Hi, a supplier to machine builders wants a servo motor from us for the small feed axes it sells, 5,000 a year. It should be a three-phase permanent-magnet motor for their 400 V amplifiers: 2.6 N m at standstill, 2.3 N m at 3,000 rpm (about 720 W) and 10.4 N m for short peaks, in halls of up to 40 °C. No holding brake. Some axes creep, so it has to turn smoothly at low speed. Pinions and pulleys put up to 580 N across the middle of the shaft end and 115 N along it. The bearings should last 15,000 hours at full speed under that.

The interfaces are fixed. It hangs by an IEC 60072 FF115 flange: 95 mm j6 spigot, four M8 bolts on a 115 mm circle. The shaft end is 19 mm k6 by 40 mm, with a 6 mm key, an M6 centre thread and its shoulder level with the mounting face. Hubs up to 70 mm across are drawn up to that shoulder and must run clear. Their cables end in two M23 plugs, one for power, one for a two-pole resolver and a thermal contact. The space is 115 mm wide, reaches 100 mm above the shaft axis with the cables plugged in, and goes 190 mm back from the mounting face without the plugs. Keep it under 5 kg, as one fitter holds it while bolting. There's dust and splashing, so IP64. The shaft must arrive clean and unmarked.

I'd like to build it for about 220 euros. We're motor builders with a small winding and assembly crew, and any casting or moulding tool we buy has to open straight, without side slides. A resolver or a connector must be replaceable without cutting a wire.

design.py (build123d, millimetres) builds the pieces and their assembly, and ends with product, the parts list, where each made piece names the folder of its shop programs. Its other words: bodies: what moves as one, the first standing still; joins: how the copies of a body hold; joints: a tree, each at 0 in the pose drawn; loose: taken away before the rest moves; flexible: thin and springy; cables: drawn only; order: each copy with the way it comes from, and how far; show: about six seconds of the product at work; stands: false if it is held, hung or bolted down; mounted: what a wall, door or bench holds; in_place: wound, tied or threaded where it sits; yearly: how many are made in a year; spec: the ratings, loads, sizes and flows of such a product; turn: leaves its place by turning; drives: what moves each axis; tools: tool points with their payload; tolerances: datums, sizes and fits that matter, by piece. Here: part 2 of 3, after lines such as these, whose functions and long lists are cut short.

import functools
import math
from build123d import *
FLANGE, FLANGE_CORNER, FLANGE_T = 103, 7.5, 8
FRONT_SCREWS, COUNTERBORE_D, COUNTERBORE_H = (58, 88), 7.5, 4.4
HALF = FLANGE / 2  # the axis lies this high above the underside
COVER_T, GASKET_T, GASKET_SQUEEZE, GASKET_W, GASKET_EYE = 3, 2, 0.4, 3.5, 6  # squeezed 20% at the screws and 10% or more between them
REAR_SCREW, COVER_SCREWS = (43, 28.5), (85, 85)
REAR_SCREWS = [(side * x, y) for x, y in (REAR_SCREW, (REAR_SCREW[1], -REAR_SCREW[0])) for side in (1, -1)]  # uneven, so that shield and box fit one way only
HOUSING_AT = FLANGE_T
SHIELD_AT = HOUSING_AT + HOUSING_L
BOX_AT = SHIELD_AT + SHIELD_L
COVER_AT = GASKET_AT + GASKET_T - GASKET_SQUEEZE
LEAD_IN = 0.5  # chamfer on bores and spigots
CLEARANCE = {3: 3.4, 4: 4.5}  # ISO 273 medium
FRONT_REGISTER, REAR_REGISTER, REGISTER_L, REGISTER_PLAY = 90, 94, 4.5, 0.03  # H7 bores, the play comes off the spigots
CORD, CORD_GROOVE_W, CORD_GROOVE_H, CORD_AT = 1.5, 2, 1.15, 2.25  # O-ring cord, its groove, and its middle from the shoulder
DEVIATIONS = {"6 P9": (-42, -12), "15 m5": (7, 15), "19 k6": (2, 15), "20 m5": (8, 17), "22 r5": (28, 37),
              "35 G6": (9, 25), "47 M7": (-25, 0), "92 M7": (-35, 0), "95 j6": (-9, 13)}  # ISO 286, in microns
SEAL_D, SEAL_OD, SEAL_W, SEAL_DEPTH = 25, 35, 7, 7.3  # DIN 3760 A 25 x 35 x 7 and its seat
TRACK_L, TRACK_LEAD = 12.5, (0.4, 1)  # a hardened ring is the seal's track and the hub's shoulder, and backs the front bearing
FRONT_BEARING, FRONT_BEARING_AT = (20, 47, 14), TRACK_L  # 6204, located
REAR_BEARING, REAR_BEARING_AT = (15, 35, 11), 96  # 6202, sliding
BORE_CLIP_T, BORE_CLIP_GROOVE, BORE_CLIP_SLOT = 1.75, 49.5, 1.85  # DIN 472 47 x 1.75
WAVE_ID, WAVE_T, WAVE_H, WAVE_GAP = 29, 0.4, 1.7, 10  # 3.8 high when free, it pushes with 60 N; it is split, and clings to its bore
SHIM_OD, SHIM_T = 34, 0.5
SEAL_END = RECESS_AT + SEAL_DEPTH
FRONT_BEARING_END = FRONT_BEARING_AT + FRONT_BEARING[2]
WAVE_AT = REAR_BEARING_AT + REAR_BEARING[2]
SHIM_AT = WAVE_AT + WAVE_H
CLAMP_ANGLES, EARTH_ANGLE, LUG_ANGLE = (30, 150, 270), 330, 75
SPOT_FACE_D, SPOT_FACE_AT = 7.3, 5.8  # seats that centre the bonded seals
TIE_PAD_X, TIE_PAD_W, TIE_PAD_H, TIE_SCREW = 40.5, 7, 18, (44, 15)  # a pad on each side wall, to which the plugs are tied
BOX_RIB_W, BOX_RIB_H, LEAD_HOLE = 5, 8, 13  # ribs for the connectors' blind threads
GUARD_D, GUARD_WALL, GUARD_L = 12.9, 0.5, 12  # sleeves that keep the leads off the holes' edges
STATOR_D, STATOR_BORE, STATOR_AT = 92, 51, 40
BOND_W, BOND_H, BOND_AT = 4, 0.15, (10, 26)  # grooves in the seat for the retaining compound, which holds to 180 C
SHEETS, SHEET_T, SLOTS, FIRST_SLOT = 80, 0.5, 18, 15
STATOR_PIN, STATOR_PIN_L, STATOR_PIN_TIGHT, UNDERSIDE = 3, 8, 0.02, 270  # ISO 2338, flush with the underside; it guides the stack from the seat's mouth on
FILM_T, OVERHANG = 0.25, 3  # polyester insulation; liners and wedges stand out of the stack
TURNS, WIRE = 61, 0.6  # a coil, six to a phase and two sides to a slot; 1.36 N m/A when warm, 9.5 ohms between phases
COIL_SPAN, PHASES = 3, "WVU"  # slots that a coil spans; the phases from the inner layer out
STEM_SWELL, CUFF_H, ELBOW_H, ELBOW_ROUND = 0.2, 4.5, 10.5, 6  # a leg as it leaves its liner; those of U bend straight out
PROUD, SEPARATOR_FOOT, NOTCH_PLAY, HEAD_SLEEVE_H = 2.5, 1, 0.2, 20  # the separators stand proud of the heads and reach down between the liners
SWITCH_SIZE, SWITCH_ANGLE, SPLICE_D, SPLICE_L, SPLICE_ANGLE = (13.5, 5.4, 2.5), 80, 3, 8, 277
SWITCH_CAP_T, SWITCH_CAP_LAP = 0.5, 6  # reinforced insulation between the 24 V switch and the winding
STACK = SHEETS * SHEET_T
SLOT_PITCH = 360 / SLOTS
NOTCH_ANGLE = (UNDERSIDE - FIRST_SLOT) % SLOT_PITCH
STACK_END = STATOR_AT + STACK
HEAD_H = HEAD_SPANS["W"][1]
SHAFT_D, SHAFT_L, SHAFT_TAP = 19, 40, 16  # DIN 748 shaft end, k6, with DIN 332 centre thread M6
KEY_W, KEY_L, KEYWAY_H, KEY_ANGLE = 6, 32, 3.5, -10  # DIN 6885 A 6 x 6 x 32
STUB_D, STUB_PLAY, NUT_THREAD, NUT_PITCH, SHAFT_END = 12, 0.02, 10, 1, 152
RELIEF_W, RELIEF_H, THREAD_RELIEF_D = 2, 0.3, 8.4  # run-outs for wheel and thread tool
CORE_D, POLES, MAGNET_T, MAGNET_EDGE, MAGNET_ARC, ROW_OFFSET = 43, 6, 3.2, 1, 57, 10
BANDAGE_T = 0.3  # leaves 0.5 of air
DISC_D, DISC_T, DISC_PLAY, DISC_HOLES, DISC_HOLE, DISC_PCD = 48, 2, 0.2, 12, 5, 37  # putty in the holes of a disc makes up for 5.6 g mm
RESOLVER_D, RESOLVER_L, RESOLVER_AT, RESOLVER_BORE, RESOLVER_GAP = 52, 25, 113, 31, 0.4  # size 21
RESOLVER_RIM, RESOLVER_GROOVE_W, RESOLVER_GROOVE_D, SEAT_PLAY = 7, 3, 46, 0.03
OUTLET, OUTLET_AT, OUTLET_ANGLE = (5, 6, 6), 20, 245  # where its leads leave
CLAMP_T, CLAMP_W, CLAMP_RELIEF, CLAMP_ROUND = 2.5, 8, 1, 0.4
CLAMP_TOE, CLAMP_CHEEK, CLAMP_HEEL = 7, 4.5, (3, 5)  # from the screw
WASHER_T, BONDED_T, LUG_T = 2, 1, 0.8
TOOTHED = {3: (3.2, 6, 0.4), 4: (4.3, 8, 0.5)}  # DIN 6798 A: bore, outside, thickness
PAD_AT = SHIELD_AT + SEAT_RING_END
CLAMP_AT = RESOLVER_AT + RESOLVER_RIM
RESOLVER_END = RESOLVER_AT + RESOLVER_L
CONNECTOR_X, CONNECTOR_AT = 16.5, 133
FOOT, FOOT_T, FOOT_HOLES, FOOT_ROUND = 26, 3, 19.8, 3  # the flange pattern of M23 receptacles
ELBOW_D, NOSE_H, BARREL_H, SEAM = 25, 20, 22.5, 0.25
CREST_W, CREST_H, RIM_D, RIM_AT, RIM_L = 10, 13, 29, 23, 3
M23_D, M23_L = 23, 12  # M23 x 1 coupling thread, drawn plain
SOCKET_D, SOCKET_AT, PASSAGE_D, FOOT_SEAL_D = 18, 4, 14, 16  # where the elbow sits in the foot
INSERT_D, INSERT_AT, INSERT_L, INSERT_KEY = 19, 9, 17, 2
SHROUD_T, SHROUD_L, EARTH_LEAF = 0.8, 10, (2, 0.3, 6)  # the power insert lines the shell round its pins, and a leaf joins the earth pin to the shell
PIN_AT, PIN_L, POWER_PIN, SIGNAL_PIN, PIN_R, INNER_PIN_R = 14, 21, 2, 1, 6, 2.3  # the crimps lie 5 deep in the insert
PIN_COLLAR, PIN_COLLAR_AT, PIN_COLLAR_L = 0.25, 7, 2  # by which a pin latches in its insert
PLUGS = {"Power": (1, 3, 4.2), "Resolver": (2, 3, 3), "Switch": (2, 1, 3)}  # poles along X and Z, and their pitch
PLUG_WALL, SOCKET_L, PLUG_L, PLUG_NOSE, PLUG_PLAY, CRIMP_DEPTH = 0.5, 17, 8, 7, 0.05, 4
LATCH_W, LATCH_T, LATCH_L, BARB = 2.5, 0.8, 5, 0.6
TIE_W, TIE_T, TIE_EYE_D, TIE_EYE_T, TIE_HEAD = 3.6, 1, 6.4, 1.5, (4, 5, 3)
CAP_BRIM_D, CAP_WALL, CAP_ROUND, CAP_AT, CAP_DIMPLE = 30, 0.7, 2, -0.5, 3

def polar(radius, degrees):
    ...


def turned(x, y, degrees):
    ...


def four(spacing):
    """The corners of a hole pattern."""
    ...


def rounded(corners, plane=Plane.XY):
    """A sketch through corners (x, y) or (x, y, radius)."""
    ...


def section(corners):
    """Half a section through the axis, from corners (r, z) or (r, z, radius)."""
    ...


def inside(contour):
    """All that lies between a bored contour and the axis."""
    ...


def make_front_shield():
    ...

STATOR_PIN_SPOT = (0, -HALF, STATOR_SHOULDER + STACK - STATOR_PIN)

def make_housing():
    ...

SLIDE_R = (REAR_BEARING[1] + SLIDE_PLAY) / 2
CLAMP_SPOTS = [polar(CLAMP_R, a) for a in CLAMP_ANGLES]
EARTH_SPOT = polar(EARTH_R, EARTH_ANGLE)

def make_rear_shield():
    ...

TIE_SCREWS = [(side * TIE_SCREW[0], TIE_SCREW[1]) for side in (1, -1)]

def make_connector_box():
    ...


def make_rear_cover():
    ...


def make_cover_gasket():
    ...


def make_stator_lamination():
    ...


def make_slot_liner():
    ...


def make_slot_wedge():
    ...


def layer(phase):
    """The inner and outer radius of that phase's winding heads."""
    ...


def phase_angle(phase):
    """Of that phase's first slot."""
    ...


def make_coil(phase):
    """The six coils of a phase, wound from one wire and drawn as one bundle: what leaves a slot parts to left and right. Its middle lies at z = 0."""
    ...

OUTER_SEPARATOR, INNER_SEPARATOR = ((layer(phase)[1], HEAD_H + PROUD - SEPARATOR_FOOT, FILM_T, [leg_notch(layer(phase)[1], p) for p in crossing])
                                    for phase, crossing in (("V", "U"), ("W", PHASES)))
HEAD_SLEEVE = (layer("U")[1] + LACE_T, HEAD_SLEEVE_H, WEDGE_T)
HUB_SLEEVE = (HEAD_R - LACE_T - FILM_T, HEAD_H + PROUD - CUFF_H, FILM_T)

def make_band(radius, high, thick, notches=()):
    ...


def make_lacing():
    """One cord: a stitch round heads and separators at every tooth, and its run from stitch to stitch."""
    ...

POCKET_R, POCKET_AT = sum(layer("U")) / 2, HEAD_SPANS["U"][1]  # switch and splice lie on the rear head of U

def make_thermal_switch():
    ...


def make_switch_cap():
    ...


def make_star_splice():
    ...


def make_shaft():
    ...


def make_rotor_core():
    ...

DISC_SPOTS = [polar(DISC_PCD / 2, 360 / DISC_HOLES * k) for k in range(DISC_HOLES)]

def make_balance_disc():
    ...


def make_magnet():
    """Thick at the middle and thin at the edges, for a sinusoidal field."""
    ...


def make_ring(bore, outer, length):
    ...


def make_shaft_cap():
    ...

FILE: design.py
# ---------------------------------------------------------------- resolver

def make_resolver_stator():
    r, groove = (RESOLVER_D - SEAT_PLAY) / 2, RESOLVER_RIM + RESOLVER_GROOVE_W
    with BuildPart() as stator:
        revolve(section([(RESOLVER_BORE / 2, 0), (r - LEAD_IN, 0), (r, LEAD_IN), (r, RESOLVER_RIM), (RESOLVER_GROOVE_D / 2, RESOLVER_RIM), (RESOLVER_GROOVE_D / 2, groove),
                         (r, groove), (r, RESOLVER_L - LEAD_IN), (r - LEAD_IN, RESOLVER_L), (RESOLVER_BORE / 2, RESOLVER_L)]), Axis.Z)
        with Locations((r - 0.5 + OUTLET[0] / 2, OUTLET[1] / 2, OUTLET_AT)):
            Box(*OUTLET)
    return stator.part


def make_resolver_rotor():
    with BuildPart() as rotor:
        add(make_ring(STUB_D, RESOLVER_BORE - 2 * RESOLVER_GAP, RESOLVER_L))
        chamfer(rotor.edges().filter_by(GeomType.CIRCLE), 0.3)
    return rotor.part


def clamp_profile():
    drop = CLAMP_AT - PAD_AT
    return [(x, z, CLAMP_ROUND) for x, z in ((-CLAMP_TOE, 0), (-CLAMP_CHEEK, 0), (-CLAMP_CHEEK, CLAMP_RELIEF - drop), (CLAMP_HEEL[0], CLAMP_RELIEF - drop),
                                             (CLAMP_HEEL[0], -drop), (CLAMP_HEEL[1], -drop), (CLAMP_HEEL[1], CLAMP_T), (-CLAMP_TOE, CLAMP_T))]


def make_resolver_clamp():
    """A solid cleat: the toe lies on the resolver's rim, the heel on the pad, and the screw pulls between them."""
    with BuildPart() as clamp:
        extrude(section(clamp_profile()), CLAMP_W / 2, both=True)
        Hole(CLEARANCE[3] / 2)
    return clamp.part


# ---------------------------------------------------------------- connectors

EARTH_PIN_ANGLE = 315
POWER_PINS = [polar(PIN_R, a) for a in (225, 135, 45, EARTH_PIN_ANGLE)]  # U, V, W, earth
BRAKE_PINS = [polar(PIN_R, 90 * k) for k in range(4)]
SIGNAL_PINS = [polar(PIN_R, 90 + 40 * k) for k in range(9)] + [polar(INNER_PIN_R, 90 + 120 * k) for k in range(3)]


def along_barrel(y, height=BARREL_H):
    """A plane across the barrel; its normal points to the front."""
    return Plane.XZ.offset(-y).shift_origin((0, y, height))


def make_connector_foot():
    with BuildPart() as foot:
        with BuildSketch():
            RectangleRounded(FOOT, FOOT, FOOT_ROUND)
        extrude(amount=FOOT_T)
        with BuildSketch(Plane.XY.offset(FOOT_T)):
            Circle(ELBOW_D / 2)
            with GridLocations(FOOT_HOLES, FOOT_HOLES, 2, 2):
                Circle(FOOT_ROUND, mode=Mode.SUBTRACT)  # room for the screws' heads
        extrude(amount=NOSE_H - FOOT_T)
        with BuildSketch(along_barrel(0, NOSE_H)):
            Circle(CREST_H)  # the saddle for the elbow
        extrude(amount=FOOT, both=True, mode=Mode.SUBTRACT)
        revolve(inside([(PASSAGE_D / 2, 0), (PASSAGE_D / 2, SOCKET_AT), (SOCKET_D / 2, SOCKET_AT), (SOCKET_D / 2, NOSE_H)]), Axis.Z, mode=Mode.SUBTRACT)
        add(make_ring(FOOT_SEAL_D, FOOT_SEAL_D + 2 * CORD_GROOVE_W, CORD_GROOVE_H), mode=Mode.SUBTRACT)
        with GridLocations(FOOT_HOLES, FOOT_HOLES, 2, 2):
            Hole(1.6)
    return foot.part


def make_connector_elbow():
    r = CREST_H - SEAM

    def barrel(y, height):
        with BuildSketch(along_barrel(y, height)) as outline:
            Circle(r)
            with Locations((0, CREST_H)):
                Trapezoid(CREST_W + 8, 4, 45, align=(Align.CENTER, Align.MAX))
        return outline.sketch

    with BuildPart() as neck:
        with BuildSketch(Plane.XY.offset(SOCKET_AT)):
            Circle(ELBOW_D / 2 - 0.1)
        extrude(amount=NOSE_H - SOCKET_AT)
        with BuildSketch(along_barrel(0, NOSE_H)):
            Circle(r + 0.1)
        extrude(amount=FOOT, both=True, mode=Mode.INTERSECT)
    with BuildPart() as elbow:
        loft([barrel(-FOOT / 2, NOSE_H), barrel(1, BARREL_H), barrel(RIM_AT, BARREL_H)], ruled=True)
        with BuildSketch():
            with Locations((0, RIM_AT)):
                SlotCenterToCenter(2 * RIM_AT, ELBOW_D, rotation=90)
        extrude(amount=2 * BARREL_H, mode=Mode.INTERSECT)
        add(neck.part)
        revolve(inside([(SOCKET_D / 2 - LEAD_IN, SOCKET_AT), (SOCKET_D / 2 + 0.01, SOCKET_AT + LEAD_IN), (SOCKET_D / 2 + 0.01, NOSE_H)]), Axis.Z)
        for d, start, length in ((RIM_D, RIM_AT, RIM_L), (M23_D, RIM_AT + RIM_L, M23_L)):
            with BuildSketch(along_barrel(start)):
                Circle(d / 2)
            extrude(amount=-length)
        chamfer(elbow.faces().sort_by(Axis.Y)[-1].edges(), LEAD_IN)
        # the way for the leads, and the keyed seat of the insert
        revolve(inside([(PASSAGE_D / 2, 0), (PASSAGE_D / 2, BARREL_H + 2)]), Axis.Z, mode=Mode.SUBTRACT)
        with BuildSketch(along_barrel(-PASSAGE_D / 2 - LEAD_IN)):
            Circle(INSERT_D / 2 - 1.5)
        extrude(amount=-2 * RIM_AT, mode=Mode.SUBTRACT)
        extrude(along_barrel(INSERT_AT) * insert_outline(), -2 * RIM_AT, mode=Mode.SUBTRACT)
    return elbow.part


def insert_outline():
    with BuildSketch() as outline:
        Circle(INSERT_D / 2)
        with Locations((0, INSERT_D / 2)):
            Rectangle(INSERT_KEY, INSERT_KEY * 0.8)
    return outline.sketch


def make_pin(d):
    with BuildPart() as pin:
        Cylinder(d / 2, PIN_L, align=(Align.CENTER, Align.CENTER, Align.MIN))
        fillet(pin.faces().sort_by(Axis.Z)[-1].edges(), 0.4 * d)
        with BuildSketch(Plane.XY.offset(PIN_COLLAR_AT)):
            Circle(d / 2 + PIN_COLLAR)
        extrude(amount=PIN_COLLAR_L)
    return pin.part


def pin_place(pin):
    return Location((pin[0], PIN_AT, BARREL_H + pin[1]), (-90, 0, 0))


def make_earth_leaf():
    """It runs from the earth pin out to the shell, and lies along it."""
    (wide, thick, long), r = EARTH_LEAF, INSERT_D / 2
    start = PIN_AT + PIN_COLLAR_AT + PIN_COLLAR_L
    with BuildPart() as leaf:
        extrude(section([(PIN_R, start), (r, start), (r, start - long), (r - thick, start - long), (r - thick, start - thick), (PIN_R, start - thick)]), wide / 2, both=True)
        add(make_ring(0, INSERT_D, start), mode=Mode.INTERSECT)
        with Locations((PIN_R, 0, PIN_AT)):
            add(make_pin(POWER_PIN), mode=Mode.SUBTRACT)
    return leaf.part


LEAF_PLACE = Location((0, 0, BARREL_H), (-90, 0, 0)) * Rot(Z=-EARTH_PIN_ANGLE)


def make_insert(pins, power=False):
    """pins: (diameter, places)."""
    with BuildPart() as insert:
        extrude(along_barrel(INSERT_AT) * insert_outline(), -INSERT_L)
        if power:
            with Locations(Location((0, INSERT_AT + INSERT_L, BARREL_H), (-90, 0, 0))):
                add(make_ring(INSERT_D - 2 * SHROUD_T, INSERT_D, SHROUD_L))
            add(LEAF_PLACE * make_earth_leaf(), mode=Mode.SUBTRACT)
        for d, places in pins:
            with Locations(*[pin_place(pin) for pin in places]):
                add(make_pin(d), mode=Mode.SUBTRACT)
                Hole(d / 2, PIN_AT - INSERT_AT)
    return insert.part


def plug_size(name):
    across, high, pitch = PLUGS[name]
    return across * pitch + 2 * PLUG_WALL, high * pitch + 2 * PLUG_WALL


def plug_poles(name):
    across, high, pitch = PLUGS[name]
    return [((i - (across - 1) / 2) * pitch, (k - (high - 1) / 2) * pitch) for i in range(across) for k in range(high)]


def plug_nose(name, play):
    """One corner is cut off as a key."""
    x, z = (size / 2 - PLUG_WALL - play for size in plug_size(name))
    return rounded([(x, z - 1), (x - 1, z), (-x, z), (-x, -z), (x, -z)], Plane.XZ.offset(SOCKET_L / 2))


def crimp_holes(name, y):
    with BuildSketch(Plane.XZ.offset(-y)) as holes:
        with Locations(*plug_poles(name)):
            Circle(PLUGS[name][2] / 2 - PLUG_WALL)
    return holes.sketch


def make_socket(name):
    """Its mouth is at -Y and the barb for the latch at -X; the contacts are left out."""
    (wide, high), mouth = plug_size(name), -SOCKET_L / 2
    with BuildPart() as socket:
        Box(wide, SOCKET_L, high)
        extrude(plug_nose(name, 0), PLUG_NOSE, dir=(0, 1, 0), mode=Mode.SUBTRACT)
        extrude(crimp_holes(name, -mouth), CRIMP_DEPTH, dir=(0, -1, 0), mode=Mode.SUBTRACT)
        extrude(rounded([(-wide / 2, mouth + 1), (-wide / 2, mouth + LATCH_L - 1.5), (-wide / 2 - BARB, mouth + LATCH_L - 1.5)]), LATCH_W / 2, both=True)
    return socket.part


def make_plug(name):
    """It is drawn where it sits in its socket."""
    (wide, high), mouth = plug_size(name), -SOCKET_L / 2
    side, arm, tip = -wide / 2, -wide / 2 - BARB - PLUG_PLAY, mouth + LATCH_L
    with BuildPart() as plug:
        with Locations((0, mouth - PLUG_L / 2)):
            Box(wide, PLUG_L, high)
        extrude(plug_nose(name, PLUG_PLAY), PLUG_NOSE, dir=(0, 1, 0))
        extrude(crimp_holes(name, mouth - PLUG_L), CRIMP_DEPTH, dir=(0, 1, 0), mode=Mode.SUBTRACT)
        extrude(rounded([(side, mouth - 5), (side, mouth - 3), (arm, mouth - 3), (arm, tip - 1.5), (side - PLUG_PLAY, tip - 1.5), (arm, tip),
                         (arm - LATCH_T, tip), (arm - LATCH_T, mouth - 5)]), LATCH_W / 2, both=True)
    return plug.part


TIED = {1: ["Power"], -1: ["Switch", "Resolver"]}  # what lies on each other in the tie on that side


def make_tie(side):
    """Drawn tight round its sockets; the origin lies under the eye."""
    wide, high = plug_size(TIED[side][0])[0], sum(plug_size(name)[1] for name in TIED[side])
    middle = TIE_PAD_X - TIE_SCREW[0] - TIE_T - wide / 2
    with BuildPart() as tie:
        with BuildSketch(Plane.XZ):
            with Locations((middle, TIE_T + high / 2)):
                RectangleRounded(wide + 2 * TIE_T, high + 2 * TIE_T, TIE_T)
                Rectangle(wide, high, mode=Mode.SUBTRACT)
        extrude(amount=TIE_W / 2, both=True)
        with Locations((middle, 0, TIE_T - TIE_HEAD[2] / 2)):
            Box(*TIE_HEAD)
        with BuildSketch():
            Circle(TIE_EYE_D / 2)
            Rectangle(-middle - wide / 2, TIE_W, align=(Align.MAX, Align.CENTER))
            Circle(CLEARANCE[3] / 2, mode=Mode.SUBTRACT)
        extrude(amount=TIE_EYE_T)
    return tie.part


# ---------------------------------------------------------------- standard parts

def make_bearing_rings(bore, outer, width):
    """The inner ring with its raceway, and the outer ring with the shields and the row of balls."""
    race, edge = (bore + 0.32 * (outer - bore)) / 2, width / 20
    lip, ball, middle = (outer - 0.25 * (outer - bore)) / 2, 0.14 * (outer - bore), Pos(Z=width / 2)
    with BuildPart() as inner_ring:
        revolve(section([(bore / 2, 0, edge), (race, 0), (race, width), (bore / 2, width, edge)]), Axis.Z)
        with Locations(middle):
            Torus((bore + outer) / 4, ball + 0.02, mode=Mode.SUBTRACT)
    with BuildPart() as outer_ring:
        revolve(section([(race + 0.3, 0.3), (lip, 0.3), (lip, 0), (outer / 2, 0, edge), (outer / 2, width, edge), (lip, width), (lip, width - 0.3), (race + 0.3, width - 0.3)]), Axis.Z)
        with Locations(middle):
            Torus((bore + outer) / 4, ball)
    return inner_ring.part, outer_ring.part


def make_shaft_seal():
    r, h, w = SEAL_D / 2, (SEAL_OD - SEAL_D) / 2, SEAL_W
    case = [(0.93, 0), (1, 0.1), (1, 0.9), (0.93, 1), (0.76, 1), (0.72, 0.95), (0.72, 0.28)]
    lip = [(0.3, 0.28), (0.25, 0.42), (0.3, 0.56), (0.3, 0.76), (0.36, 0.8), (0.36, 0.88), (0.3, 0.95), (0.23, 0.95), (0, 0.72), (0.205, 0.28), (0.22, 0)]
    with BuildPart() as seal:
        with BuildSketch(Plane.XZ):
            with BuildLine():
                Polyline(*[(r + a * h, b * w) for a, b in case], *[(r + a * w, b * w) for a, b in lip], close=True)
            make_face()
            with Locations((r + 0.34 * w, 0.66 * w)):
                Circle(0.07 * w)  # the garter spring
        revolve(axis=Axis.Z)
    return seal.part


def make_bore_circlip(lug=6.4, back=4.4, hole=2.5, gap=7.3):
    outer = BORE_CLIP_GROOVE / 2
    reach, across = outer - lug + hole, gap / 2 + hole
    turn = math.asin(across / reach)
    with BuildPart() as ring:
        with BuildSketch() as flat:
            Circle(outer + back)
            with Locations((0, -0.2 * back)):
                Circle(outer - 0.8 * back, mode=Mode.SUBTRACT)
            with Locations(Rot(Z=math.degrees(turn)) * Pos(-gap / 4, -outer)):
                Rectangle(2 * hole + gap / 2, 2 * lug)
            mirror(about=Plane.YZ)
            Circle(outer, mode=Mode.INTERSECT)
            Rectangle(gap, 2 * outer, align=(Align.CENTER, Align.MAX), mode=Mode.SUBTRACT)
            fillet(flat.vertices(), 0.2 * back)
            with Locations(*[(side * across, -reach * math.cos(turn)) for side in (-1, 1)]):
                Circle(hole / 2, mode=Mode.SUBTRACT)
        extrude(amount=BORE_CLIP_T)
    return ring.part


def make_seal_track():
    bore, outer, (rise, run) = FRONT_BEARING[0] / 2, SEAL_D / 2, TRACK_LEAD
    with BuildPart() as ring:
        revolve(section([(bore, 0, 0.3), (outer - rise, 0), (outer, run), (outer, TRACK_L - run), (outer - rise, TRACK_L), (bore, TRACK_L, 0.3)]), Axis.Z)
    return ring.part


def make_wave_washer():
    wave, angles = (WAVE_H - WAVE_T) / 2, range(WAVE_GAP // 2, 360, WAVE_GAP)
    rims = [Edge.make_spline([(*polar(r, a), wave + polar(wave, 3 * a + 90)[0]) for a in angles]) for r in (WAVE_ID / 2, SLIDE_R)]
    with BuildPart() as washer:
        extrude(Face.make_surface_from_curves(*rims), WAVE_T, dir=(0, 0, 1))
    return washer.part


def make_key():
    with BuildPart() as key:
        with BuildSketch():
            SlotOverall(KEY_L, KEY_W)
        extrude(amount=KEY_W)
        chamfer(key.faces().sort_by(Axis.Z)[0].edges() + key.faces().sort_by(Axis.Z)[-1].edges(), 0.3)
    return key.part


def make_o_ring(bore):
    with BuildPart() as ring:
        Torus((bore + CORD) / 2, CORD / 2)
    return ring.part


def make_cap_screw(length, d=4, head=7, socket=3):
    """ISO 4762."""
    with BuildPart() as screw:
        revolve(inside([(0.38 * d, -length), (d / 2, 0.12 * d - length), (d / 2, 0), (head / 2, 0), (head / 2, 0.9 * d), (0.45 * head, d)]), Axis.Z)
        with BuildSketch(Plane.XY.offset(d)):
            RegularPolygon(socket / 2, 6, major_radius=False)
        extrude(amount=-0.55 * d, mode=Mode.SUBTRACT)
    return screw.part


def make_pan_screw(d, length):
    """ISO 7045."""
    head, high = {3: (5.6, 2.4), 4: (8, 3.1)}[d]
    with BuildPart() as screw:
        revolve(inside([(0.38 * d, -length), (d / 2, 0.12 * d - length), (d / 2, 0), (head / 2, 0), (head / 2, high, 0.55 * high)]), Axis.Z)
        for turn in (0, 90):
            extrude(Rot(Z=turn) * section([(-d / 2, high), (-d / 6, 0.4 * high), (d / 6, 0.4 * high), (d / 2, high)]), d / 10, both=True, mode=Mode.SUBTRACT)
    return screw.part


def make_lock_nut(across=16, high=8.4, collar=15, overall=11.4):
    """ISO 10511."""
    with BuildPart() as nut:
        with BuildSketch():
            RegularPolygon(across / 2, 6, major_radius=False)
        extrude(amount=high)
        revolve(inside([(across / 2, 0), (across / 2 + 1.3, 1), (across / 2 + 1.3, high - 1), (across / 2, high)]), Axis.Z, mode=Mode.INTERSECT)
        revolve(inside([(collar / 2, high), (collar / 2, overall, 1.1)]), Axis.Z)
        Hole(NUT_THREAD / 2)
    return nut.part


def make_toothed_washer(size):
    """DIN 6798 A, pressed flat."""
    outer = TOOTHED[size][1]
    with BuildPart() as washer:
        add(make_ring(*TOOTHED[size]))
        with PolarLocations(outer / 2, 2 * size + 3):
            Box(0.2 * outer, 0.6, 2, mode=Mode.SUBTRACT)
    return washer.part


def make_stator_pin():
    """ISO 2338."""
    with BuildPart() as pin:
        add(make_ring(0, STATOR_PIN, STATOR_PIN_L))
        chamfer(pin.edges().filter_by(GeomType.CIRCLE), 0.3)
    return pin.part


LUG_BARREL, LUG_AT, LUG_END = 3.3, 6, 11  # DIN 46234 4-1


def make_earth_lug():
    with BuildPart() as lug:
        with BuildSketch():
            Circle(4)
            Rectangle(LUG_AT + 0.5, 2.8, align=(Align.MIN, Align.CENTER))
            Circle(4.3 / 2, mode=Mode.SUBTRACT)
        extrude(amount=LUG_T)
        with BuildSketch(Plane.YZ.offset(LUG_AT)):
            with Locations((0, LUG_BARREL / 2)):
                Circle(LUG_BARREL / 2)
                Circle(0.8, mode=Mode.SUBTRACT)
        extrude(amount=LUG_END - LUG_AT)
    return lug.part


# ---------------------------------------------------------------- assembly

MOTOR = Plane((0, 0, HALF), x_dir=(-1, 0, 0), z_dir=(0, 1, 0)).location
POWER, SIGNAL = (Location((side * CONNECTOR_X, CONNECTOR_AT, FLANGE)) for side in (-1, 1))
FORWARD = Rot(X=180)


def at(station, turn=0, spot=(0, 0)):
    return MOTOR * Pos(*spot, station) * Rot(Z=turn)


SLOT_ANGLES = [FIRST_SLOT + SLOT_PITCH * k for k in range(SLOTS)]
STACK_FACES = [at(STATOR_AT, phase_angle("U")) * FORWARD, at(STACK_END, phase_angle("U"))]  # Z points away from the stack, X through a slot of U
MAGNET_PLACES = [(STATOR_AT + row * STACK / 2, KEY_ANGLE + row * ROW_OFFSET + 360 / POLES * k) for row in (0, 1) for k in range(POLES)]
DISC_STATIONS = (STATOR_AT - DISC_T, STACK_END)
TIE_AT = BOX_AT + TIE_PAD_H


def socket_place(name):
    """In the motor's frame; the latch looks toward the shaft."""
    side = 1 if name in TIED[1] else -1
    wide, high = plug_size(name)
    under = sum(plug_size(other)[1] for other in TIED[side][:TIED[side].index(name)])
    return Location((side * (TIE_PAD_X - TIE_T - wide / 2), TIE_SCREW[1], TIE_AT + TIE_T + under + high / 2), (0, 90 - 90 * side, 0))


if __name__ == "__main__":
    lamination, liner, wedge, lacing = make_stator_lamination(), make_slot_liner(), make_slot_wedge(), make_lacing()
    outer_separator, inner_separator, head_sleeve = make_band(*OUTER_SEPARATOR), make_band(*INNER_SEPARATOR), make_band(*HEAD_SLEEVE)
    magnet, disc, putty, clamp = make_magnet(), make_balance_disc(), make_ring(0, DISC_HOLE, DISC_T), make_resolver_clamp()
    front_inner, front_outer = make_bearing_rings(*FRONT_BEARING)
    rear_inner, rear_outer = make_bearing_rings(*REAR_BEARING)
    foot, elbow, power_pin, signal_pin = make_connector_foot(), make_connector_elbow(), make_pin(POWER_PIN), make_pin(SIGNAL_PIN)
    rear_o_ring, foot_o_ring, bonded = make_o_ring(REAR_REGISTER - 2 * CORD), make_o_ring(FOOT_SEAL_D), make_ring(4.1, 7, BONDED_T)
    front_screw, rear_screw = make_cap_screw(12), make_cap_screw(45)
    foot_screw, cover_screw, clamp_screw = make_pan_screw(3, 8), make_pan_screw(3, 10), make_pan_screw(3, 12)
    cover_washer, guard = make_toothed_washer(3), make_ring(GUARD_D - 2 * GUARD_WALL, GUARD_D, GUARD_L)
    assembly = Compound(children=[
        at(HOUSING_AT) * make_housing(),  # Housing-1
        at(0) * make_front_shield(),  # Front shield-1
        at(SHIELD_AT) * make_rear_shield(),  # Rear shield-1
        at(BOX_AT) * make_connector_box(),  # Connector box-1
        at(COVER_AT - GASKET_T) * make_cover_gasket(),  # Cover gasket-1
        at(COVER_AT) * make_rear_cover(),  # Rear cover-1
        *[at(STATOR_AT + k * SHEET_T, UNDERSIDE - NOTCH_ANGLE) * lamination for k in range(SHEETS)],  # Stator lamination
        at(HOUSING_AT) * Location(STATOR_PIN_SPOT, (-90, 0, 0)) * make_stator_pin(),  # Stator pin-1
        *[at(STATOR_AT - OVERHANG, a) * liner for a in SLOT_ANGLES],  # Slot liner
        *[at(STATOR_AT - OVERHANG, a) * wedge for a in SLOT_ANGLES],  # Slot wedge
        at(STATOR_AT + STACK / 2, phase_angle("U")) * make_coil("U"),  # Coil U-1
        at(STATOR_AT + STACK / 2, phase_angle("V")) * make_coil("V"),  # Coil V-1
        at(STATOR_AT + STACK / 2, phase_angle("W")) * make_coil("W"),  # Coil W-1
        *[face * Pos(Z=SEPARATOR_FOOT) * outer_separator for face in STACK_FACES],  # Outer separator
        *[face * Pos(Z=SEPARATOR_FOOT) * inner_separator for face in STACK_FACES],  # Inner separator
        *[face * lacing for face in STACK_FACES],  # Lacing
        *[face * head_sleeve for face in STACK_FACES],  # Head sleeve
        STACK_FACES[0] * Pos(Z=CUFF_H) * make_band(*HUB_SLEEVE),  # Hub sleeve-1
        at(STACK_END + POCKET_AT, SWITCH_ANGLE) * make_thermal_switch(),  # Thermal switch-1
        at(STACK_END + POCKET_AT, SWITCH_ANGLE) * make_switch_cap(),  # Switch cap-1
        at(STACK_END + POCKET_AT + SPLICE_D / 3, SPLICE_ANGLE) * Pos(POCKET_R, 0) * make_star_splice(),  # Star splice-1
        at(0, KEY_ANGLE) * make_shaft(),  # Shaft-1
        at(-SHAFT_L / 2, KEY_ANGLE) * Plane.ZX.offset(SHAFT_D / 2 - KEYWAY_H).location * make_key(),  # Key-1
        at(CAP_AT, KEY_ANGLE) * make_shaft_cap(),  # Shaft cap-1
        at(STATOR_AT) * make_rotor_core(),  # Rotor core-1
        *[at(z) * disc for z in DISC_STATIONS],  # Balance disc
        *[at(z, 0, spot) * putty for z, spot in zip(DISC_STATIONS, DISC_SPOTS[2::5])],  # Balancing putty
        *[at(z, a) * magnet for z, a in MAGNET_PLACES],  # Magnet
        at(STATOR_AT) * make_ring(CORE_D + 2 * MAGNET_T, CORE_D + 2 * (MAGNET_T + BANDAGE_T), STACK),  # Bandage-1
        at(FRONT_BEARING_AT) * front_inner,  # Front bearing inner ring-1
        at(FRONT_BEARING_AT) * front_outer,  # Front bearing outer ring-1
        at(REAR_BEARING_AT) * rear_inner,  # Rear bearing inner ring-1
        at(REAR_BEARING_AT) * rear_outer,  # Rear bearing outer ring-1
        at(FRONT_BEARING_END) * make_bore_circlip(),  # Bore circlip-1
        at(0) * make_seal_track(),  # Seal track-1
        at(WAVE_AT) * make_wave_washer(),  # Wave washer-1
        at(SHIM_AT) * make_ring(WAVE_ID, SHIM_OD, SHIM_T),  # Shim-1
        at(SEAL_END - SEAL_W) * make_shaft_seal(),  # Shaft seal-1
        at(HOUSING_AT + CORD_AT) * make_o_ring(FRONT_REGISTER - 2 * CORD),  # Front O-ring-1
        *[at(z) * rear_o_ring for z in (SHIELD_AT - CORD_AT, BOX_AT + CORD_AT)],  # Rear O-ring
        at(RESOLVER_AT, OUTLET_ANGLE) * make_resolver_stator(),  # Resolver stator-1
        at(RESOLVER_AT) * make_resolver_rotor(),  # Resolver rotor-1
        at(RESOLVER_END) * make_ring(10.5, 20, WASHER_T),  # Resolver washer-1
        at(RESOLVER_END + WASHER_T) * make_lock_nut(),  # Resolver nut-1
        *[at(CLAMP_AT, a, spot) * clamp for a, spot in zip(CLAMP_ANGLES, CLAMP_SPOTS)],  # Resolver clamp
        *[at(CLAMP_AT + CLAMP_T, 0, spot) * clamp_screw for spot in CLAMP_SPOTS],  # Clamp screw
        at(PAD_AT, LUG_ANGLE, EARTH_SPOT) * make_earth_lug(),  # Earth lug-1
        at(PAD_AT + LUG_T, 0, EARTH_SPOT) * make_toothed_washer(4),  # Toothed washer-1
        at(PAD_AT + LUG_T + TOOTHED[4][2], 0, EARTH_SPOT) * make_pan_screw(4, 8),  # Earth screw-1
        *[at(COUNTERBORE_H, 0, spot) * FORWARD * front_screw for spot in four(FRONT_SCREWS)],  # Front screw
        *[at(BOX_AT + SPOT_FACE_AT, 0, spot) * bonded for spot in REAR_SCREWS],  # Bonded seal
        *[at(BOX_AT + SPOT_FACE_AT + BONDED_T, 0, spot) * rear_screw for spot in REAR_SCREWS],  # Rear screw
        *[at(COVER_AT + COVER_T, 0, spot) * cover_washer for spot in four(COVER_SCREWS)],  # Cover washer
        *[at(COVER_AT + COVER_T + TOOTHED[3][2], 0, spot) * cover_screw for spot in four(COVER_SCREWS)],  # Cover screw
        *[place * Pos(Z=-BOX_RIB_H) * guard for place in (POWER, SIGNAL)],  # Lead guard
        *[place * foot for place in (POWER, SIGNAL)],  # Connector foot
        *[place * elbow for place in (POWER, SIGNAL)],  # Connector elbow
        *[place * Pos(Z=CORD_GROOVE_H / 2) * foot_o_ring for place in (POWER, SIGNAL)],  # Connector O-ring
        *[place * Pos(*spot, FOOT_T) * foot_screw for place in (POWER, SIGNAL) for spot in four((FOOT_HOLES, FOOT_HOLES))],  # Connector screw
        POWER * make_insert([(POWER_PIN, POWER_PINS), (SIGNAL_PIN, BRAKE_PINS)], power=True),  # Power insert-1
        POWER * LEAF_PLACE * make_earth_leaf(),  # Earth leaf-1
        SIGNAL * make_insert([(SIGNAL_PIN, SIGNAL_PINS)]),  # Signal insert-1
        *[POWER * pin_place(pin) * power_pin for pin in POWER_PINS],  # Power pin
        *[POWER * pin_place(pin) * signal_pin for pin in BRAKE_PINS],  # Spare pin
        *[SIGNAL * pin_place(pin) * signal_pin for pin in SIGNAL_PINS],  # Signal pin
        MOTOR * socket_place("Power") * make_socket("Power"),  # Power socket-1
        MOTOR * socket_place("Power") * make_plug("Power"),  # Power plug-1
        MOTOR * socket_place("Resolver") * make_socket("Resolver"),  # Resolver socket-1
        MOTOR * socket_place("Resolver") * make_plug("Resolver"),  # Resolver plug-1
        MOTOR * socket_place("Switch") * make_socket("Switch"),  # Switch socket-1
        MOTOR * socket_place("Switch") * make_plug("Switch"),  # Switch plug-1
        at(TIE_AT, 0, TIE_SCREWS[0]) * make_tie(1),  # Power tie-1
        at(TIE_AT, 180, TIE_SCREWS[1]) * make_tie(-1),  # Signal tie-1
        *[at(TIE_AT + TIE_EYE_T, 0, spot) * foot_screw for spot in TIE_SCREWS],  # Tie screw
    ])


# ---------------------------------------------------------------- leads

UP, DOWN, REARWARD = (0, 1, 0), (0, -1, 0), (0, 0, 1)
LOOP_R, LOOP_AT, LOOP_PITCH, LOOP_END = 37.5, 123.5, 2, -12  # the winding's leads run down the box's side and turn up into their plugs, which leaves them slack
PHASE_OUTLETS = {"U": (POCKET_R, 55, ELBOW_H), "W": (31.5, 58, HEAD_H), "V": (36, 72, HEAD_H)}  # radius, angle and height at which each lead leaves the rear head


def way(*points):
    """A lead's points (x, y, station, direction) in the motor's frame, as the product lists them; without a direction it runs on smoothly."""
    spots = [Vector(p[:3]) for p in points]
    heads = [Vector(p[3]) if len(p) > 3 else (spots[k + 1] - spots[k]).normalized() + (spots[k] - spots[k - 1]).normalized() for k, p in enumerate(points)]
    return [["frame", [-p.X, p.Z, HALF + p.Y], [-h.X, h.Z, h.Y]] for p, h in zip(spots, heads)]


def over_head(radius, angle, height, turn=0, climb=0, out=0):
    """A point at that height behind the stack, heading round the axis (turn 1 or -1), rearward and outward."""
    return (*polar(radius, angle), STACK_END + height, (*turned(out, turn, angle), climb))


def pole(name, k, y):
    return tuple((socket_place(name) * Pos(plug_poles(name)[k][0], y, plug_poles(name)[k][1])).position)


def to_plug(name, k):
    back = -SOCKET_L / 2 - PLUG_L
    return [(*pole(name, k, back), UP), (*pole(name, k, back + CRIMP_DEPTH), UP)]


def slack_loop(name, k, station):
    """Down under a socket at that station, and round into its plug."""
    x, y, z = pole(name, k, 0)
    return [(x, y - SOCKET_L / 2, station, DOWN), (x, LOOP_END, station, DOWN), (x, LOOP_END - (z - station) / 2, (z + station) / 2, REARWARD), (x, LOOP_END, z, UP), *to_plug(name, k)]

def to_pin(side, pin):
    """Up through the foot of the connector on that side, and round its elbow into a pin."""
    x, z = side * CONNECTOR_X, CONNECTOR_AT - 0.7 * pin[1]
    bend = CONNECTOR_AT + INSERT_AT - z
    top = HALF + BARREL_H + pin[1]
    return [(x - 0.7 * pin[0], HALF - BOX_RIB_H, z, UP), (x - 0.7 * pin[0], top - bend, z, UP), *[(x - pin[0], top, CONNECTOR_AT + y, REARWARD) for y in (INSERT_AT, PIN_AT)]]


def pigtail(name, k, pin):
    """From a socket to a pin of its receptacle."""
    return way((*pole(name, k, SOCKET_L / 2 - CRIMP_DEPTH), UP), (*pole(name, k, SOCKET_L / 2), UP), *to_pin(1 if name in TIED[1] else -1, pin))


def phase_lead(phase):
    """From the rear head through a window of the rear shield."""
    k, (radius, angle, height) = list(PHASE_OUTLETS).index(phase), PHASE_OUTLETS[phase]
    station = LOOP_AT + k * LOOP_PITCH
    return way(over_head(radius, angle, height, climb=1), over_head(radius, angle, PAD_AT - STACK_END, climb=1),
               over_head(min(radius + 3, LOOP_R), angle - 18, station - STACK_END, -1, out=0.3 * (radius < LOOP_R - 3)),
               over_head(LOOP_R, 25, station - STACK_END, -1), *slack_loop("Power", 2 - k, station))


def switch_lead(k):
    """Out of the cap, and through the other window."""
    start, end = (SWITCH_ANGLE + math.degrees(length / POCKET_R) for length in (SWITCH_SIZE[0], SWITCH_SIZE[0] + SWITCH_CAP_LAP))
    height, rise, station = POCKET_AT + 4.2 - k * LOOP_PITCH, end + 8 + 3 * k, LOOP_AT + (1 - k) * LOOP_PITCH
    return way(over_head(POCKET_R, start, height, 1), over_head(POCKET_R, end, height, 1), over_head(POCKET_R, rise, POCKET_AT + 10, climb=1),
               over_head(POCKET_R - 1, rise, PAD_AT - STACK_END, climb=1), over_head(LOOP_R, rise + 16, station - STACK_END, 1),
               over_head(LOOP_R, 155, station - STACK_END, 1), *slack_loop("Switch", k, station))


def star_lead(phase):
    """U comes along its own head; V and W climb over the separators."""
    end, low = math.degrees(SPLICE_L / 2 / POCKET_R), POCKET_AT + SPLICE_D / 3
    if phase == "U":
        return way(over_head(POCKET_R, SPLICE_ANGLE + 18, ELBOW_H, climb=1), over_head(POCKET_R, SPLICE_ANGLE + 12, low + 0.5, -1), over_head(POCKET_R, SPLICE_ANGLE + end, low, -1))
    radius, angle, crossed = {"V": (34.5, SPLICE_ANGLE - 23, "V"), "W": (29.5, SPLICE_ANGLE - 16, "WV")}[phase]
    crest = [over_head(layer(p)[1], angle, HEAD_H + PROUD + 0.8, out=1) for p in crossed]
    return way(over_head(radius, angle, HEAD_H, climb=1), *crest, over_head(POCKET_R + 1, angle, HEAD_H, climb=-1),
               over_head(POCKET_R, SPLICE_ANGLE - end, low + 0.6 * (phase == "W"), 1))


def resolver_lead(k):
    """With a bow, so that the resolver can be turned to its zero."""
    across, level = 1 - k // 3, 1 - k % 3
    x, y, z = pole("Resolver", k, 0)
    start = over_head(RESOLVER_D / 2 + 3 - 1.5 * across, OUTLET_ANGLE, RESOLVER_AT + OUTLET_AT + 1.5 * level - STACK_END, -1)
    return way(start, (-27 + 1.5 * across, -27 + 1.5 * across, z - 5), (x, LOOP_END - 3, z, UP), *to_plug("Resolver", k))


def earth_lead(pin):
    heading = polar(1, LUG_ANGLE)
    start = (EARTH_SPOT[0] + LUG_END * heading[0], EARTH_SPOT[1] + LUG_END * heading[1], PAD_AT + LUG_BARREL / 2, (*heading, 0))
    return way(start, (33.5, 2, PAD_AT + 6), (31.5, 13, CONNECTOR_AT - 1.5), (22, 25, CONNECTOR_AT + 2), (14.5, 35, CONNECTOR_AT + 3), *to_pin(1, pin))


def copies(name, count):
    return [f"{name}-{k + 1}" for k in range(count)]


def slot_copies(name, phase):
    """The liners or wedges in that phase's slots."""
    return copies(name, SLOTS)[PHASES.index(phase)::len(PHASES)]


FRONT, REAR, ABOVE = [0, -1, 0], [0, 1, 0], [0, 0, 1]
SHEET_COPIES = copies("Stator lamination", SHEETS)
BONDED_SHEETS = [k for start in BOND_AT for k in range(round(start / SHEET_T), round((start + BOND_W) / SHEET_T))]
COIL = {"bought": f"enamelled copper winding wire {WIRE}, class F, {POLES} coils of {TURNS} turns", "material": "copper", "finish": "copper", "grams": 200}
RESOLVER = "hollow-shaft resolver size 21, two poles, 7 V 10 kHz, ratio 0.5"
POWER_INSERT, SIGNAL_INSERT = "M23 power insert with 4 + 4 crimp pins, 630 V 20 A", "M23 signal insert with 12 crimp pins, 160 V 7 A"
PLUG_PAIRS = {"Power": ("keyed wire-to-wire plug and socket, 3 poles at 4.2 pitch, 600 V 9 A, 125 C", 1.6),
              "Resolver": ("keyed wire-to-wire plug and socket, 6 poles at 3 pitch, 250 V 2 A, 125 C", 1.3),
              "Switch": ("keyed wire-to-wire plug and socket, 2 poles at 3 pitch, 600 V 2 A, 125 C", 0.5)}
BLACK = "#303036 paint"


def outward(angle):
    x, y = polar(1, angle)
    return [-x, 0, y]


def fitted(diameter, fit, z, spot=None):
    """A diameter as drawn, at z in its piece, with the limits of that ISO 286 fit."""
    nominal = round(diameter)
    size = fit if fit.startswith("H") else [round(nominal + microns / 1000 - diameter, 3) for microns in DEVIATIONS[f"{nominal} {fit}"]]
    return {"at": [*(spot or (diameter / 2, 0)), z], "size": size}


product = {
    "name": "AC servo motor 2.6 N m, 3000 rpm, with resolver",
    "yearly": 5000,
    "pieces": {
        "Housing": {"folder": "housing", "material": "aluminium 6063-T6", "finish": BLACK},
        "Front shield": {"folder": "front_shield", "material": "aluminium A380", "finish": "aluminium"},
        "Rear shield": {"folder": "rear_shield", "material": "aluminium A380", "finish": BLACK},
        "Connector box": {"folder": "connector_box", "material": "aluminium A380", "finish": BLACK},
        "Cover gasket": {"folder": "cover_gasket", "material": "rubber NBR", "finish": "black rubber"},
        "Rear cover": {"folder": "rear_cover", "material": "aluminium 5052-H32", "finish": BLACK},
        "Stator lamination": {"folder": "stator_lamination", "material": "electrical steel M400-50A", "finish": "steel"},
        "Slot liner": {"folder": "slot_liner", "material": "PET", "finish": "#efe6c8 plastic"},
        "Slot wedge": {"folder": "slot_wedge", "material": "PET", "finish": "#efe6c8 plastic"},
        "Outer separator": {"folder": "outer_separator", "material": "PET", "finish": "#efe6c8 plastic"},
        "Inner separator": {"folder": "inner_separator", "material": "PET", "finish": "#efe6c8 plastic"},
        "Head sleeve": {"folder": "head_sleeve", "material": "PET", "finish": "#efe6c8 plastic"},
        "Hub sleeve": {"folder": "hub_sleeve", "material": "PET", "finish": "#efe6c8 plastic"},
        "Shaft": {"folder": "shaft", "material": "steel C45", "finish": "bright steel"},
        "Shaft cap": {"folder": "shaft_cap", "material": "LDPE", "finish": "#303036 plastic", "flexible": True},
        "Rotor core": {"folder": "rotor_core", "material": "steel C45", "finish": "bright steel"},
        "Balance disc": {"folder": "balance_disc", "material": "aluminium 5052-H32", "finish": "aluminium"},
        "Resolver clamp": {"folder": "resolver_clamp", "material": "aluminium 6063-T6", "finish": "aluminium"},
        "Coil U": COIL, "Coil V": COIL, "Coil W": COIL,
        "Lacing": {"bought": "polyester lacing cord, class F", "material": "fabric", "finish": "white fabric", "grams": 0.7},
        "Thermal switch": {"bought": "bimetal thermal switch for windings, opens at 145 C, contact 24 V 2 A, with sleeved 600 V leads", "material": "PBT-GF30", "finish": "white plastic", "grams": 0.8},
        "Switch cap": {"bought": "two-ply insulating shrink cap for thermal switches, aramid and polyester, class F, tested at 4 kV", "material": "PET", "finish": "#efe6c8 plastic", "grams": 0.2},
        "Star splice": {"bought": "insulated crimp splice 1.5 mm2", "material": "copper", "finish": "yellow plastic", "grams": 0.4},
        "Stator pin": {"bought": f"ISO2338 {STATOR_PIN}x{STATOR_PIN_L}"},
        "Magnet": {"bought": "neodymium arc magnet N42UH, R21.5 x 3.2 x 20, nickel plated", "material": "neodymium", "finish": "nickel", "grams": 8.3},
        "Bandage": {"bought": "glass fibre banding tape with epoxy", "material": "glass fibre", "finish": "#d8cf9a plastic", "grams": 4},
        "Balancing putty": {"bought": "epoxy balancing putty", "material": "epoxy resin", "finish": "blue plastic", "grams": 0.11},
        "Key": {"bought": "parallel key DIN6885 A 6 x 6 x 32, steel C45", "material": "steel C45", "finish": "bright steel", "grams": 8.68},
        # both bearings are shielded and greased for life, with clearance C3; balls and shields go with the outer ring
        "Front bearing inner ring": {"bought": "BEARING 6204", "grams": 30},
        "Front bearing outer ring": {"bought": "BEARING 6204", "grams": 76},
        "Rear bearing inner ring": {"bought": "BEARING 6202", "grams": 13},
        "Rear bearing outer ring": {"bought": "BEARING 6202", "grams": 32},
        "Bore circlip": {"bought": "bore circlip DIN 472 47 x 1.75, groove 49.5 x 1.85", "material": "spring steel", "finish": "blackened spring steel", "grams": 6.5},
        "Seal track": {"bought": "inner ring LR 20 x 25 x 12.5, hardened, ground without lead for a shaft seal", "material": "bearing steel 100Cr6", "finish": "bright steel", "grams": 17},
        "Wave washer": {"bought": "split wave spring washer for bearing 6202, 35 x 29 x 0.4, 60 N", "material": "spring steel", "finish": "bright steel", "grams": 0.9, "flexible": True},
        "Shim": {"bought": "bearing shim ring 29 x 34 x 0.5, steel", "material": "spring steel", "finish": "bright steel", "grams": 1},
        "Shaft seal": {"bought": "rotary shaft seal 25 x 35 x 7, type A, fkm", "material": "rubber FKM", "finish": "#c0392b rubber", "grams": 7},
        "Front O-ring": {"bought": "ORING 87x1.5", "material": "rubber NBR"},
        "Rear O-ring": {"bought": "ORING 91x1.5", "material": "rubber NBR"},
        "Connector O-ring": {"bought": "ORING 16x1.5", "material": "rubber NBR"},
        "Bonded seal": {"bought": "self-centring bonded seal M4, 4.1 x 7 x 1, nitrile", "material": "steel", "finish": "zinc steel", "grams": 0.15},
        "Resolver stator": {"bought": RESOLVER, "material": "steel", "finish": "steel", "grams": 110},
        "Resolver rotor": {"bought": RESOLVER, "material": "steel", "finish": "steel", "grams": 50},
        "Resolver washer": {"bought": "ISO7089 M10"},
        "Resolver nut": {"bought": "ISO10511 M10x1"},
        "Clamp screw": {"bought": "ISO7045 M3x12"},
        "Earth lug": {"bought": "crimp ring terminal DIN 46234 M4, 0.5-1 mm2", "material": "copper, tinned", "finish": "tin", "grams": 0.6},
        "Toothed washer": {"bought": "serrated lock washer DIN 6798 A 4.3", "material": "spring steel", "finish": "zinc steel", "grams": 0.1},
        "Earth screw": {"bought": "ISO7045 M4x8"},
        "Front screw": {"bought": "ISO4762 M4x12", "finish": "blackened steel"},
        "Rear screw": {"bought": "ISO4762 M4x45", "finish": "zinc steel"},
        "Cover washer": {"bought": "serrated lock washer DIN 6798 A 3.2", "material": "spring steel", "finish": "blackened steel", "grams": 0.05},  # bites through the paint and earths the cover
        "Cover screw": {"bought": "ISO7045 M3x10", "finish": "blackened steel"},
        "Connector screw": {"bought": "ISO7045 M3x8", "finish": "blackened steel"},
        "Lead guard": {"bought": "silicone-coated glass sleeving, 12 bore, class H", "material": "silicone", "finish": "white rubber", "grams": 0.3},
        "Connector foot": {"bought": "flange of an M23 angled receptacle", "material": "zinc", "finish": BLACK, "grams": 18},
        "Connector elbow": {"bought": "shell of an M23 angled receptacle", "material": "zinc", "finish": BLACK, "grams": 62},
        "Power insert": {"bought": POWER_INSERT, "material": "PA6-GF30 V0", "finish": "orange plastic", "grams": 4},
        "Power pin": {"bought": POWER_INSERT, "material": "brass", "finish": "gold", "grams": 0.7},
        "Spare pin": {"bought": POWER_INSERT, "material": "brass", "finish": "gold", "grams": 0.2},
        "Earth leaf": {"bought": POWER_INSERT, "material": "phosphor bronze", "finish": "nickel", "grams": 0.05, "flexible": True},  # it stands 0.4 further out when free, and is drawn as fitted
        "Signal insert": {"bought": SIGNAL_INSERT, "material": "PA6-GF30 V0", "finish": "green plastic", "grams": 4},
        "Signal pin": {"bought": SIGNAL_INSERT, "material": "brass", "finish": "gold", "grams": 0.2},
        **{f"{name} {half}": {"bought": sold, "material": "PA6-GF30 V0", "finish": "black plastic", "grams": grams} for name, (sold, grams) in PLUG_PAIRS.items() for half in ("socket", "plug")},
        "Power tie": {"bought": "cable tie with screw eye, 3.6 x 100, nylon for 125 C", "material": "pa66", "finish": "natural white nylon", "grams": 0.3, "flexible": True},
        "Signal tie": {"bought": "cable tie with screw eye, 3.6 x 150, nylon for 125 C", "material": "pa66", "finish": "natural white nylon", "grams": 0.3, "flexible": True},
        "Tie screw": {"bought": "ISO7045 M3x8"},
    },
    "bodies": {
        "frame": ["Housing-1"],
        "rotor": ["Shaft-1", "Key-1", "Rotor core-1", *copies("Balance disc", 2), *copies("Balancing putty", 2), *copies("Magnet", 2 * POLES), "Bandage-1",
                  "Front bearing inner ring-1", "Rear bearing inner ring-1", "Seal track-1", "Resolver rotor-1", "Resolver washer-1", "Resolver nut-1"],
        "cap": ["Shaft cap-1"],
    },
    # the screws without toothed washers are set with thread-locking compound, and both faces of the rear shield with flange sealant, which keeps
    # water out of its corners; these have no joins of their own
    "joins": [
        *[[a, b, "glue"] for a, b in zip(SHEET_COPIES, SHEET_COPIES[1:])],  # bonding varnish
        *[[SHEET_COPIES[k], "Housing-1", "glue" if k in BONDED_SHEETS else "press"] for k in range(round(RELIEF_W / SHEET_T), SHEETS)],  # shrunk in and bonded
        ["Stator pin-1", "Housing-1", "press"],  # with sealant
        # the impregnating resin bonds winding, insulation and stack wherever they touch; only some of these pairs are listed
        ["Head sleeve-1", SHEET_COPIES[0], "glue"], ["Head sleeve-2", SHEET_COPIES[-1], "glue"], ["Hub sleeve-1", "Lacing-1", "glue"],
        *[[f"Coil {phase}-1", film, "glue"] for phase in PHASES for name in ("Slot liner", "Slot wedge") for film in slot_copies(name, phase)],
        *[[liner, SHEET_COPIES[SHEETS // 2], "glue"] for liner in copies("Slot liner", SLOTS)],
        *[[band, "Coil V-1", "glue"] for band in copies("Outer separator", 2) + copies("Inner separator", 2)],
        *[[cord, f"Coil {phase}-1", "tie"] for cord in copies("Lacing", 2) for phase in "UW"],
        ["Thermal switch-1", "Switch cap-1", "glue"], ["Switch cap-1", "Coil U-1", "glue"], ["Star splice-1", "Coil U-1", "glue"],
        ["Rotor core-1", "Shaft-1", "press"], ["Key-1", "Shaft-1", "press"],
        *[[part, "Rotor core-1", "glue"] for part in copies("Magnet", 2 * POLES) + copies("Balance disc", 2)],
        *[[f"Balancing putty-{k}", f"Balance disc-{k}", "glue"] for k in (1, 2)],
        *[["Bandage-1", part, "glue"] for part in copies("Magnet", 2 * POLES)],
        ["Front bearing inner ring-1", "Shaft-1", "press"], ["Rear bearing inner ring-1", "Shaft-1", "press"],
        ["Front bearing outer ring-1", "Front shield-1", "press"],
        ["Shaft seal-1", "Front shield-1", "press"],  # its rubber jacket is 0.2 to 0.3 oversize as sold, and is drawn as fitted
        *[[guard, "Connector box-1", "glue"] for guard in copies("Lead guard", 2)],
        ["Bore circlip-1", "Front shield-1", "snap"],
        ["Seal track-1", "Shaft-1", "press"],  # with sealant; it holds 1.4 kN or more, and a hub's pull goes on through the inner ring to the collar
        *[[f"{name} socket-1", tie, "tie"] for side, tie in ((1, "Power tie-1"), (-1, "Signal tie-1")) for name in TIED[side]],
        *[[f"Connector elbow-{k}", f"Connector foot-{k}", "press"] for k in (1, 2)],
        ["Power insert-1", "Connector elbow-1", "press"], ["Signal insert-1", "Connector elbow-2", "press"],  # they latch in their shells
    ],
    "joints": [
        {"name": "shaft", "type": "hinge", "on": "frame", "moves": "rotor", "at": [0, 0, HALF], "axis": FRONT},
        {"name": "cap", "type": "slide", "on": "rotor", "moves": "cap", "at": [0, 0, HALF], "axis": FRONT, "range": [0, 60], "loose": True},
    ],
    "drives": [{"joint": "shaft", "by": ["Coil U-1", "Magnet-1"], "rated": 2.3, "peak": 10.4, "speed": 18000, "brake": False}],
    "tools": [{"on": "Shaft-1", "at": [0, -SHAFT_L / 2, HALF], "payload_kg": 59}],
    # Rails, all from the amplifier in its cabinet, which also has the mains fuses, the current limit, the stop button and safe torque-off:
    #   power: 3 x 400 V from a 560 V link, 1.9 A at standstill, 8.6 A peak; power pins U, V, W, leads of 0.75 mm2 by the power plug to the three phases, joined in the star splice
    #   earth: the fourth power pin, by its leaf to the shell and by 0.75 mm2 to the lug on the rear shield; the four small pins are for a brake, which this motor hasn't
    #   resolver, by its plug: excitation 7 V 10 kHz 50 mA on signal pins 5 and 9; cosine on 3 and 7 and sine on 4 and 8 go to the amplifier's resolver input
    #   thermal switch, by its plug: 24 V 10 mA on signal pins 2 and 6, to the amplifier's temperature input; its leads are sleeved from cap to plug, and have a window of their own
    # The cables to the amplifier are the customer's: the leads end at the pins of the two receptacles.
    "cables": [
        *[{"d": 1.6, "finish": f"{colour} plastic", "through": through}
          for phase, colour, pin in zip("UVW", ("red", "white", "blue"), POWER_PINS)
          for through in (phase_lead(phase), pigtail("Power", 2 - list(PHASE_OUTLETS).index(phase), pin))],
        {"d": 1.6, "finish": "green plastic", "through": earth_lead(POWER_PINS[3])},
        *[{"d": 1, "finish": "yellow plastic", "through": star_lead(phase)} for phase in "UVW"],
        *[{"d": 0.9, "finish": f"{colour} plastic", "through": through}
          for k, (pin, colour) in enumerate(((7, "black"), (8, "blue"), (9, "white"), (5, "orange"), (4, "yellow"), (3, "red")))
          for through in (resolver_lead(k), pigtail("Resolver", k, SIGNAL_PINS[pin - 1]))],
        *[{"d": d, "finish": "white plastic", "through": through}
          for k, pin in enumerate((6, 2)) for d, through in ((1.6, switch_lead(k)), (0.9, pigtail("Switch", k, SIGNAL_PINS[pin - 1])))],
    ],
    "order": [
        {"put": ["Housing-1"]},
        {"put": ["Stator pin-1"], "from": outward(UNDERSIDE), "travel": 12},  # a flat ram stops on the housing
        {"group": "stator", "steps": [
            {"put": SHEET_COPIES[:1]},
            *[{"put": [sheet], "from": REAR, "travel": 10} for sheet in SHEET_COPIES[1:]],
            {"put": copies("Slot liner", SLOTS), "from": REAR, "travel": 50},
            # the inserter draws each phase in at one stroke with its six wedges, which are listed before it
            {"put": slot_copies("Slot wedge", "U"), "from": REAR, "travel": 50},
            {"put": ["Coil U-1"], "in_place": "wound"},
            {"put": ["Outer separator-1"], "from": FRONT, "travel": 30},
            {"put": ["Outer separator-2"], "from": REAR, "travel": 30},
            {"put": slot_copies("Slot wedge", "V"), "from": REAR, "travel": 75},
            {"put": ["Coil V-1"], "in_place": "wound"},
            {"put": ["Inner separator-1"], "from": FRONT, "travel": 30},
            {"put": ["Inner separator-2"], "from": REAR, "travel": 30},
            {"put": slot_copies("Slot wedge", "W"), "from": REAR, "travel": 75},
            {"put": ["Coil W-1"], "in_place": "wound"},
            {"group": "sensor", "steps": [
                {"put": ["Switch cap-1"]},
                {"put": ["Thermal switch-1"], "turn": {"at": [0, 0, HALF], "axis": REAR, "angle": 30}, "from": REAR, "travel": 10},
            ]},
            {"put": ["@sensor"], "from": REAR, "travel": 20},
            {"put": ["Star splice-1"], "from": REAR, "travel": 20},
            {"put": copies("Lacing", 2), "in_place": "tied"},
            {"put": ["Head sleeve-1", "Hub sleeve-1"], "from": FRONT, "travel": 30},
            {"put": ["Head sleeve-2"], "from": REAR, "travel": 30},
        ]},
        {"put": ["@stator"], "from": REAR, "travel": 80},  # impregnated, baked and wetted with retaining compound; into the housing at 180 C, its notch over the pin
        {"group": "front end", "steps": [
            {"put": ["Front shield-1"]},
            {"put": ["Front O-ring-1"], "from": REAR, "travel": 25},
            {"put": ["Front bearing inner ring-1", "Front bearing outer ring-1"], "from": REAR, "travel": 25},
            {"put": ["Bore circlip-1"], "from": REAR, "travel": 10},
            {"group": "rotor", "steps": [
                {"put": ["Shaft-1"]},
                {"put": ["Rotor core-1"], "from": REAR, "travel": 120},  # at 250 C
                {"put": ["Balance disc-1"], "from": FRONT, "travel": 85},
                {"put": ["Balance disc-2"], "from": REAR, "travel": 70},
                *[{"put": [f"Magnet-{k + 1}"], "from": outward(a), "travel": 15} for k, (z, a) in enumerate(MAGNET_PLACES)],
                {"put": ["Bandage-1"], "in_place": "wound"},
                {"put": ["Balancing putty-1"], "from": FRONT, "travel": 10},
                {"put": ["Balancing putty-2"], "from": REAR, "travel": 10},
                {"put": ["Rear bearing inner ring-1", "Rear bearing outer ring-1"], "from": REAR, "travel": 55},
            ]},
            {"put": ["@rotor"], "from": REAR, "travel": 75},
            {"put": ["Seal track-1"], "from": FRONT, "travel": 55},  # pressed up to the bearing, with the shaft standing on its stub
        ]},
        {"put": ["@front end"], "from": FRONT, "travel": 145},  # between centres, in a fixture that holds the housing by its rear register against the magnets' pull
        {"put": copies("Front screw", 4), "from": FRONT, "travel": 20},
        {"group": "rear end", "steps": [
            {"put": ["Rear shield-1"]},
            {"put": ["Rear O-ring-1"], "from": FRONT, "travel": 10},
            {"put": ["Rear O-ring-2"], "from": REAR, "travel": 10},
            {"put": ["Shim-1"], "from": FRONT, "travel": 30},
            {"put": ["Wave washer-1"], "from": FRONT, "travel": 30},  # it springs out against the bore, and keeps the shim in
        ]},
        {"put": ["@rear end"], "from": REAR, "travel": 70},  # the winding's two plugs pass through the windows
        # wired and tested on the bench: the leads are crimped to their pins, drawn in through the open elbows, and latched into their sockets
        {"group": "wired box", "steps": [
            {"put": ["Connector box-1"]},
            {"put": copies("Lead guard", 2), "from": ABOVE, "travel": 15},
            {"put": copies("Connector O-ring", 2), "from": ABOVE, "travel": 10},
            {"put": copies("Connector foot", 2), "from": ABOVE, "travel": 10},
            {"put": copies("Connector screw", 8), "from": ABOVE, "travel": 25},
            {"put": copies("Connector elbow", 2), "from": ABOVE, "travel": 20},  # each comes on its foot, and is swung aside for the screws
            {"put": ["Power insert-1", "Earth leaf-1", *copies("Power pin", 4), *copies("Spare pin", 4)], "from": REAR, "travel": 35},
            {"put": ["Signal insert-1", *copies("Signal pin", 12)], "from": REAR, "travel": 35},
        ]},
        {"put": ["@wired box"], "from": REAR, "travel": 40},
        {"put": copies("Bonded seal", 4), "from": REAR, "travel": 35},  # each comes captive on its screw
        {"put": copies("Rear screw", 4), "from": REAR, "travel": 80},
        # the electrical zero is set coarsely by the resolver's rotor under its nut, and finely by its stator under the clamps
        {"put": ["Resolver stator-1", "Resolver rotor-1"], "from": REAR, "travel": 45},
        {"put": ["Resolver washer-1"], "from": REAR, "travel": 15},
        {"put": ["Resolver nut-1"], "from": REAR, "travel": 15},
        *[{"put": [f"Resolver clamp-{k + 1}"], "path": [[3 * v for v in outward(a)], [0, 40, 0]]} for k, a in enumerate(CLAMP_ANGLES)],
        {"put": copies("Clamp screw", 3), "from": REAR, "travel": 45},
        {"put": ["Earth lug-1"], "from": REAR, "travel": 40},
        {"put": ["Toothed washer-1"], "from": REAR, "travel": 40},
        {"put": ["Earth screw-1"], "from": REAR, "travel": 45},
        *[{"put": [f"{name} socket-1", f"{name} plug-1"], "from": REAR, "travel": 25} for names in TIED.values() for name in names],
        {"put": ["Power tie-1", "Signal tie-1"], "in_place": "tied"},
        {"put": copies("Tie screw", 2), "from": REAR, "travel": 30},
        {"put": ["Cover gasket-1"], "from": REAR, "travel": 25},
        {"put": ["Rear cover-1"], "from": REAR, "travel": 25},
        {"put": copies("Cover washer", 4), "from": REAR, "travel": 10},
        {"put": copies("Cover screw", 4), "from": REAR, "travel": 30},
        {"put": ["Shaft seal-1"], "from": FRONT, "travel": 50},
        {"put": ["Key-1"], "from": outward(90 + KEY_ANGLE), "travel": 15},
        {"put": ["Shaft cap-1"], "from": FRONT, "travel": 45},
    ],
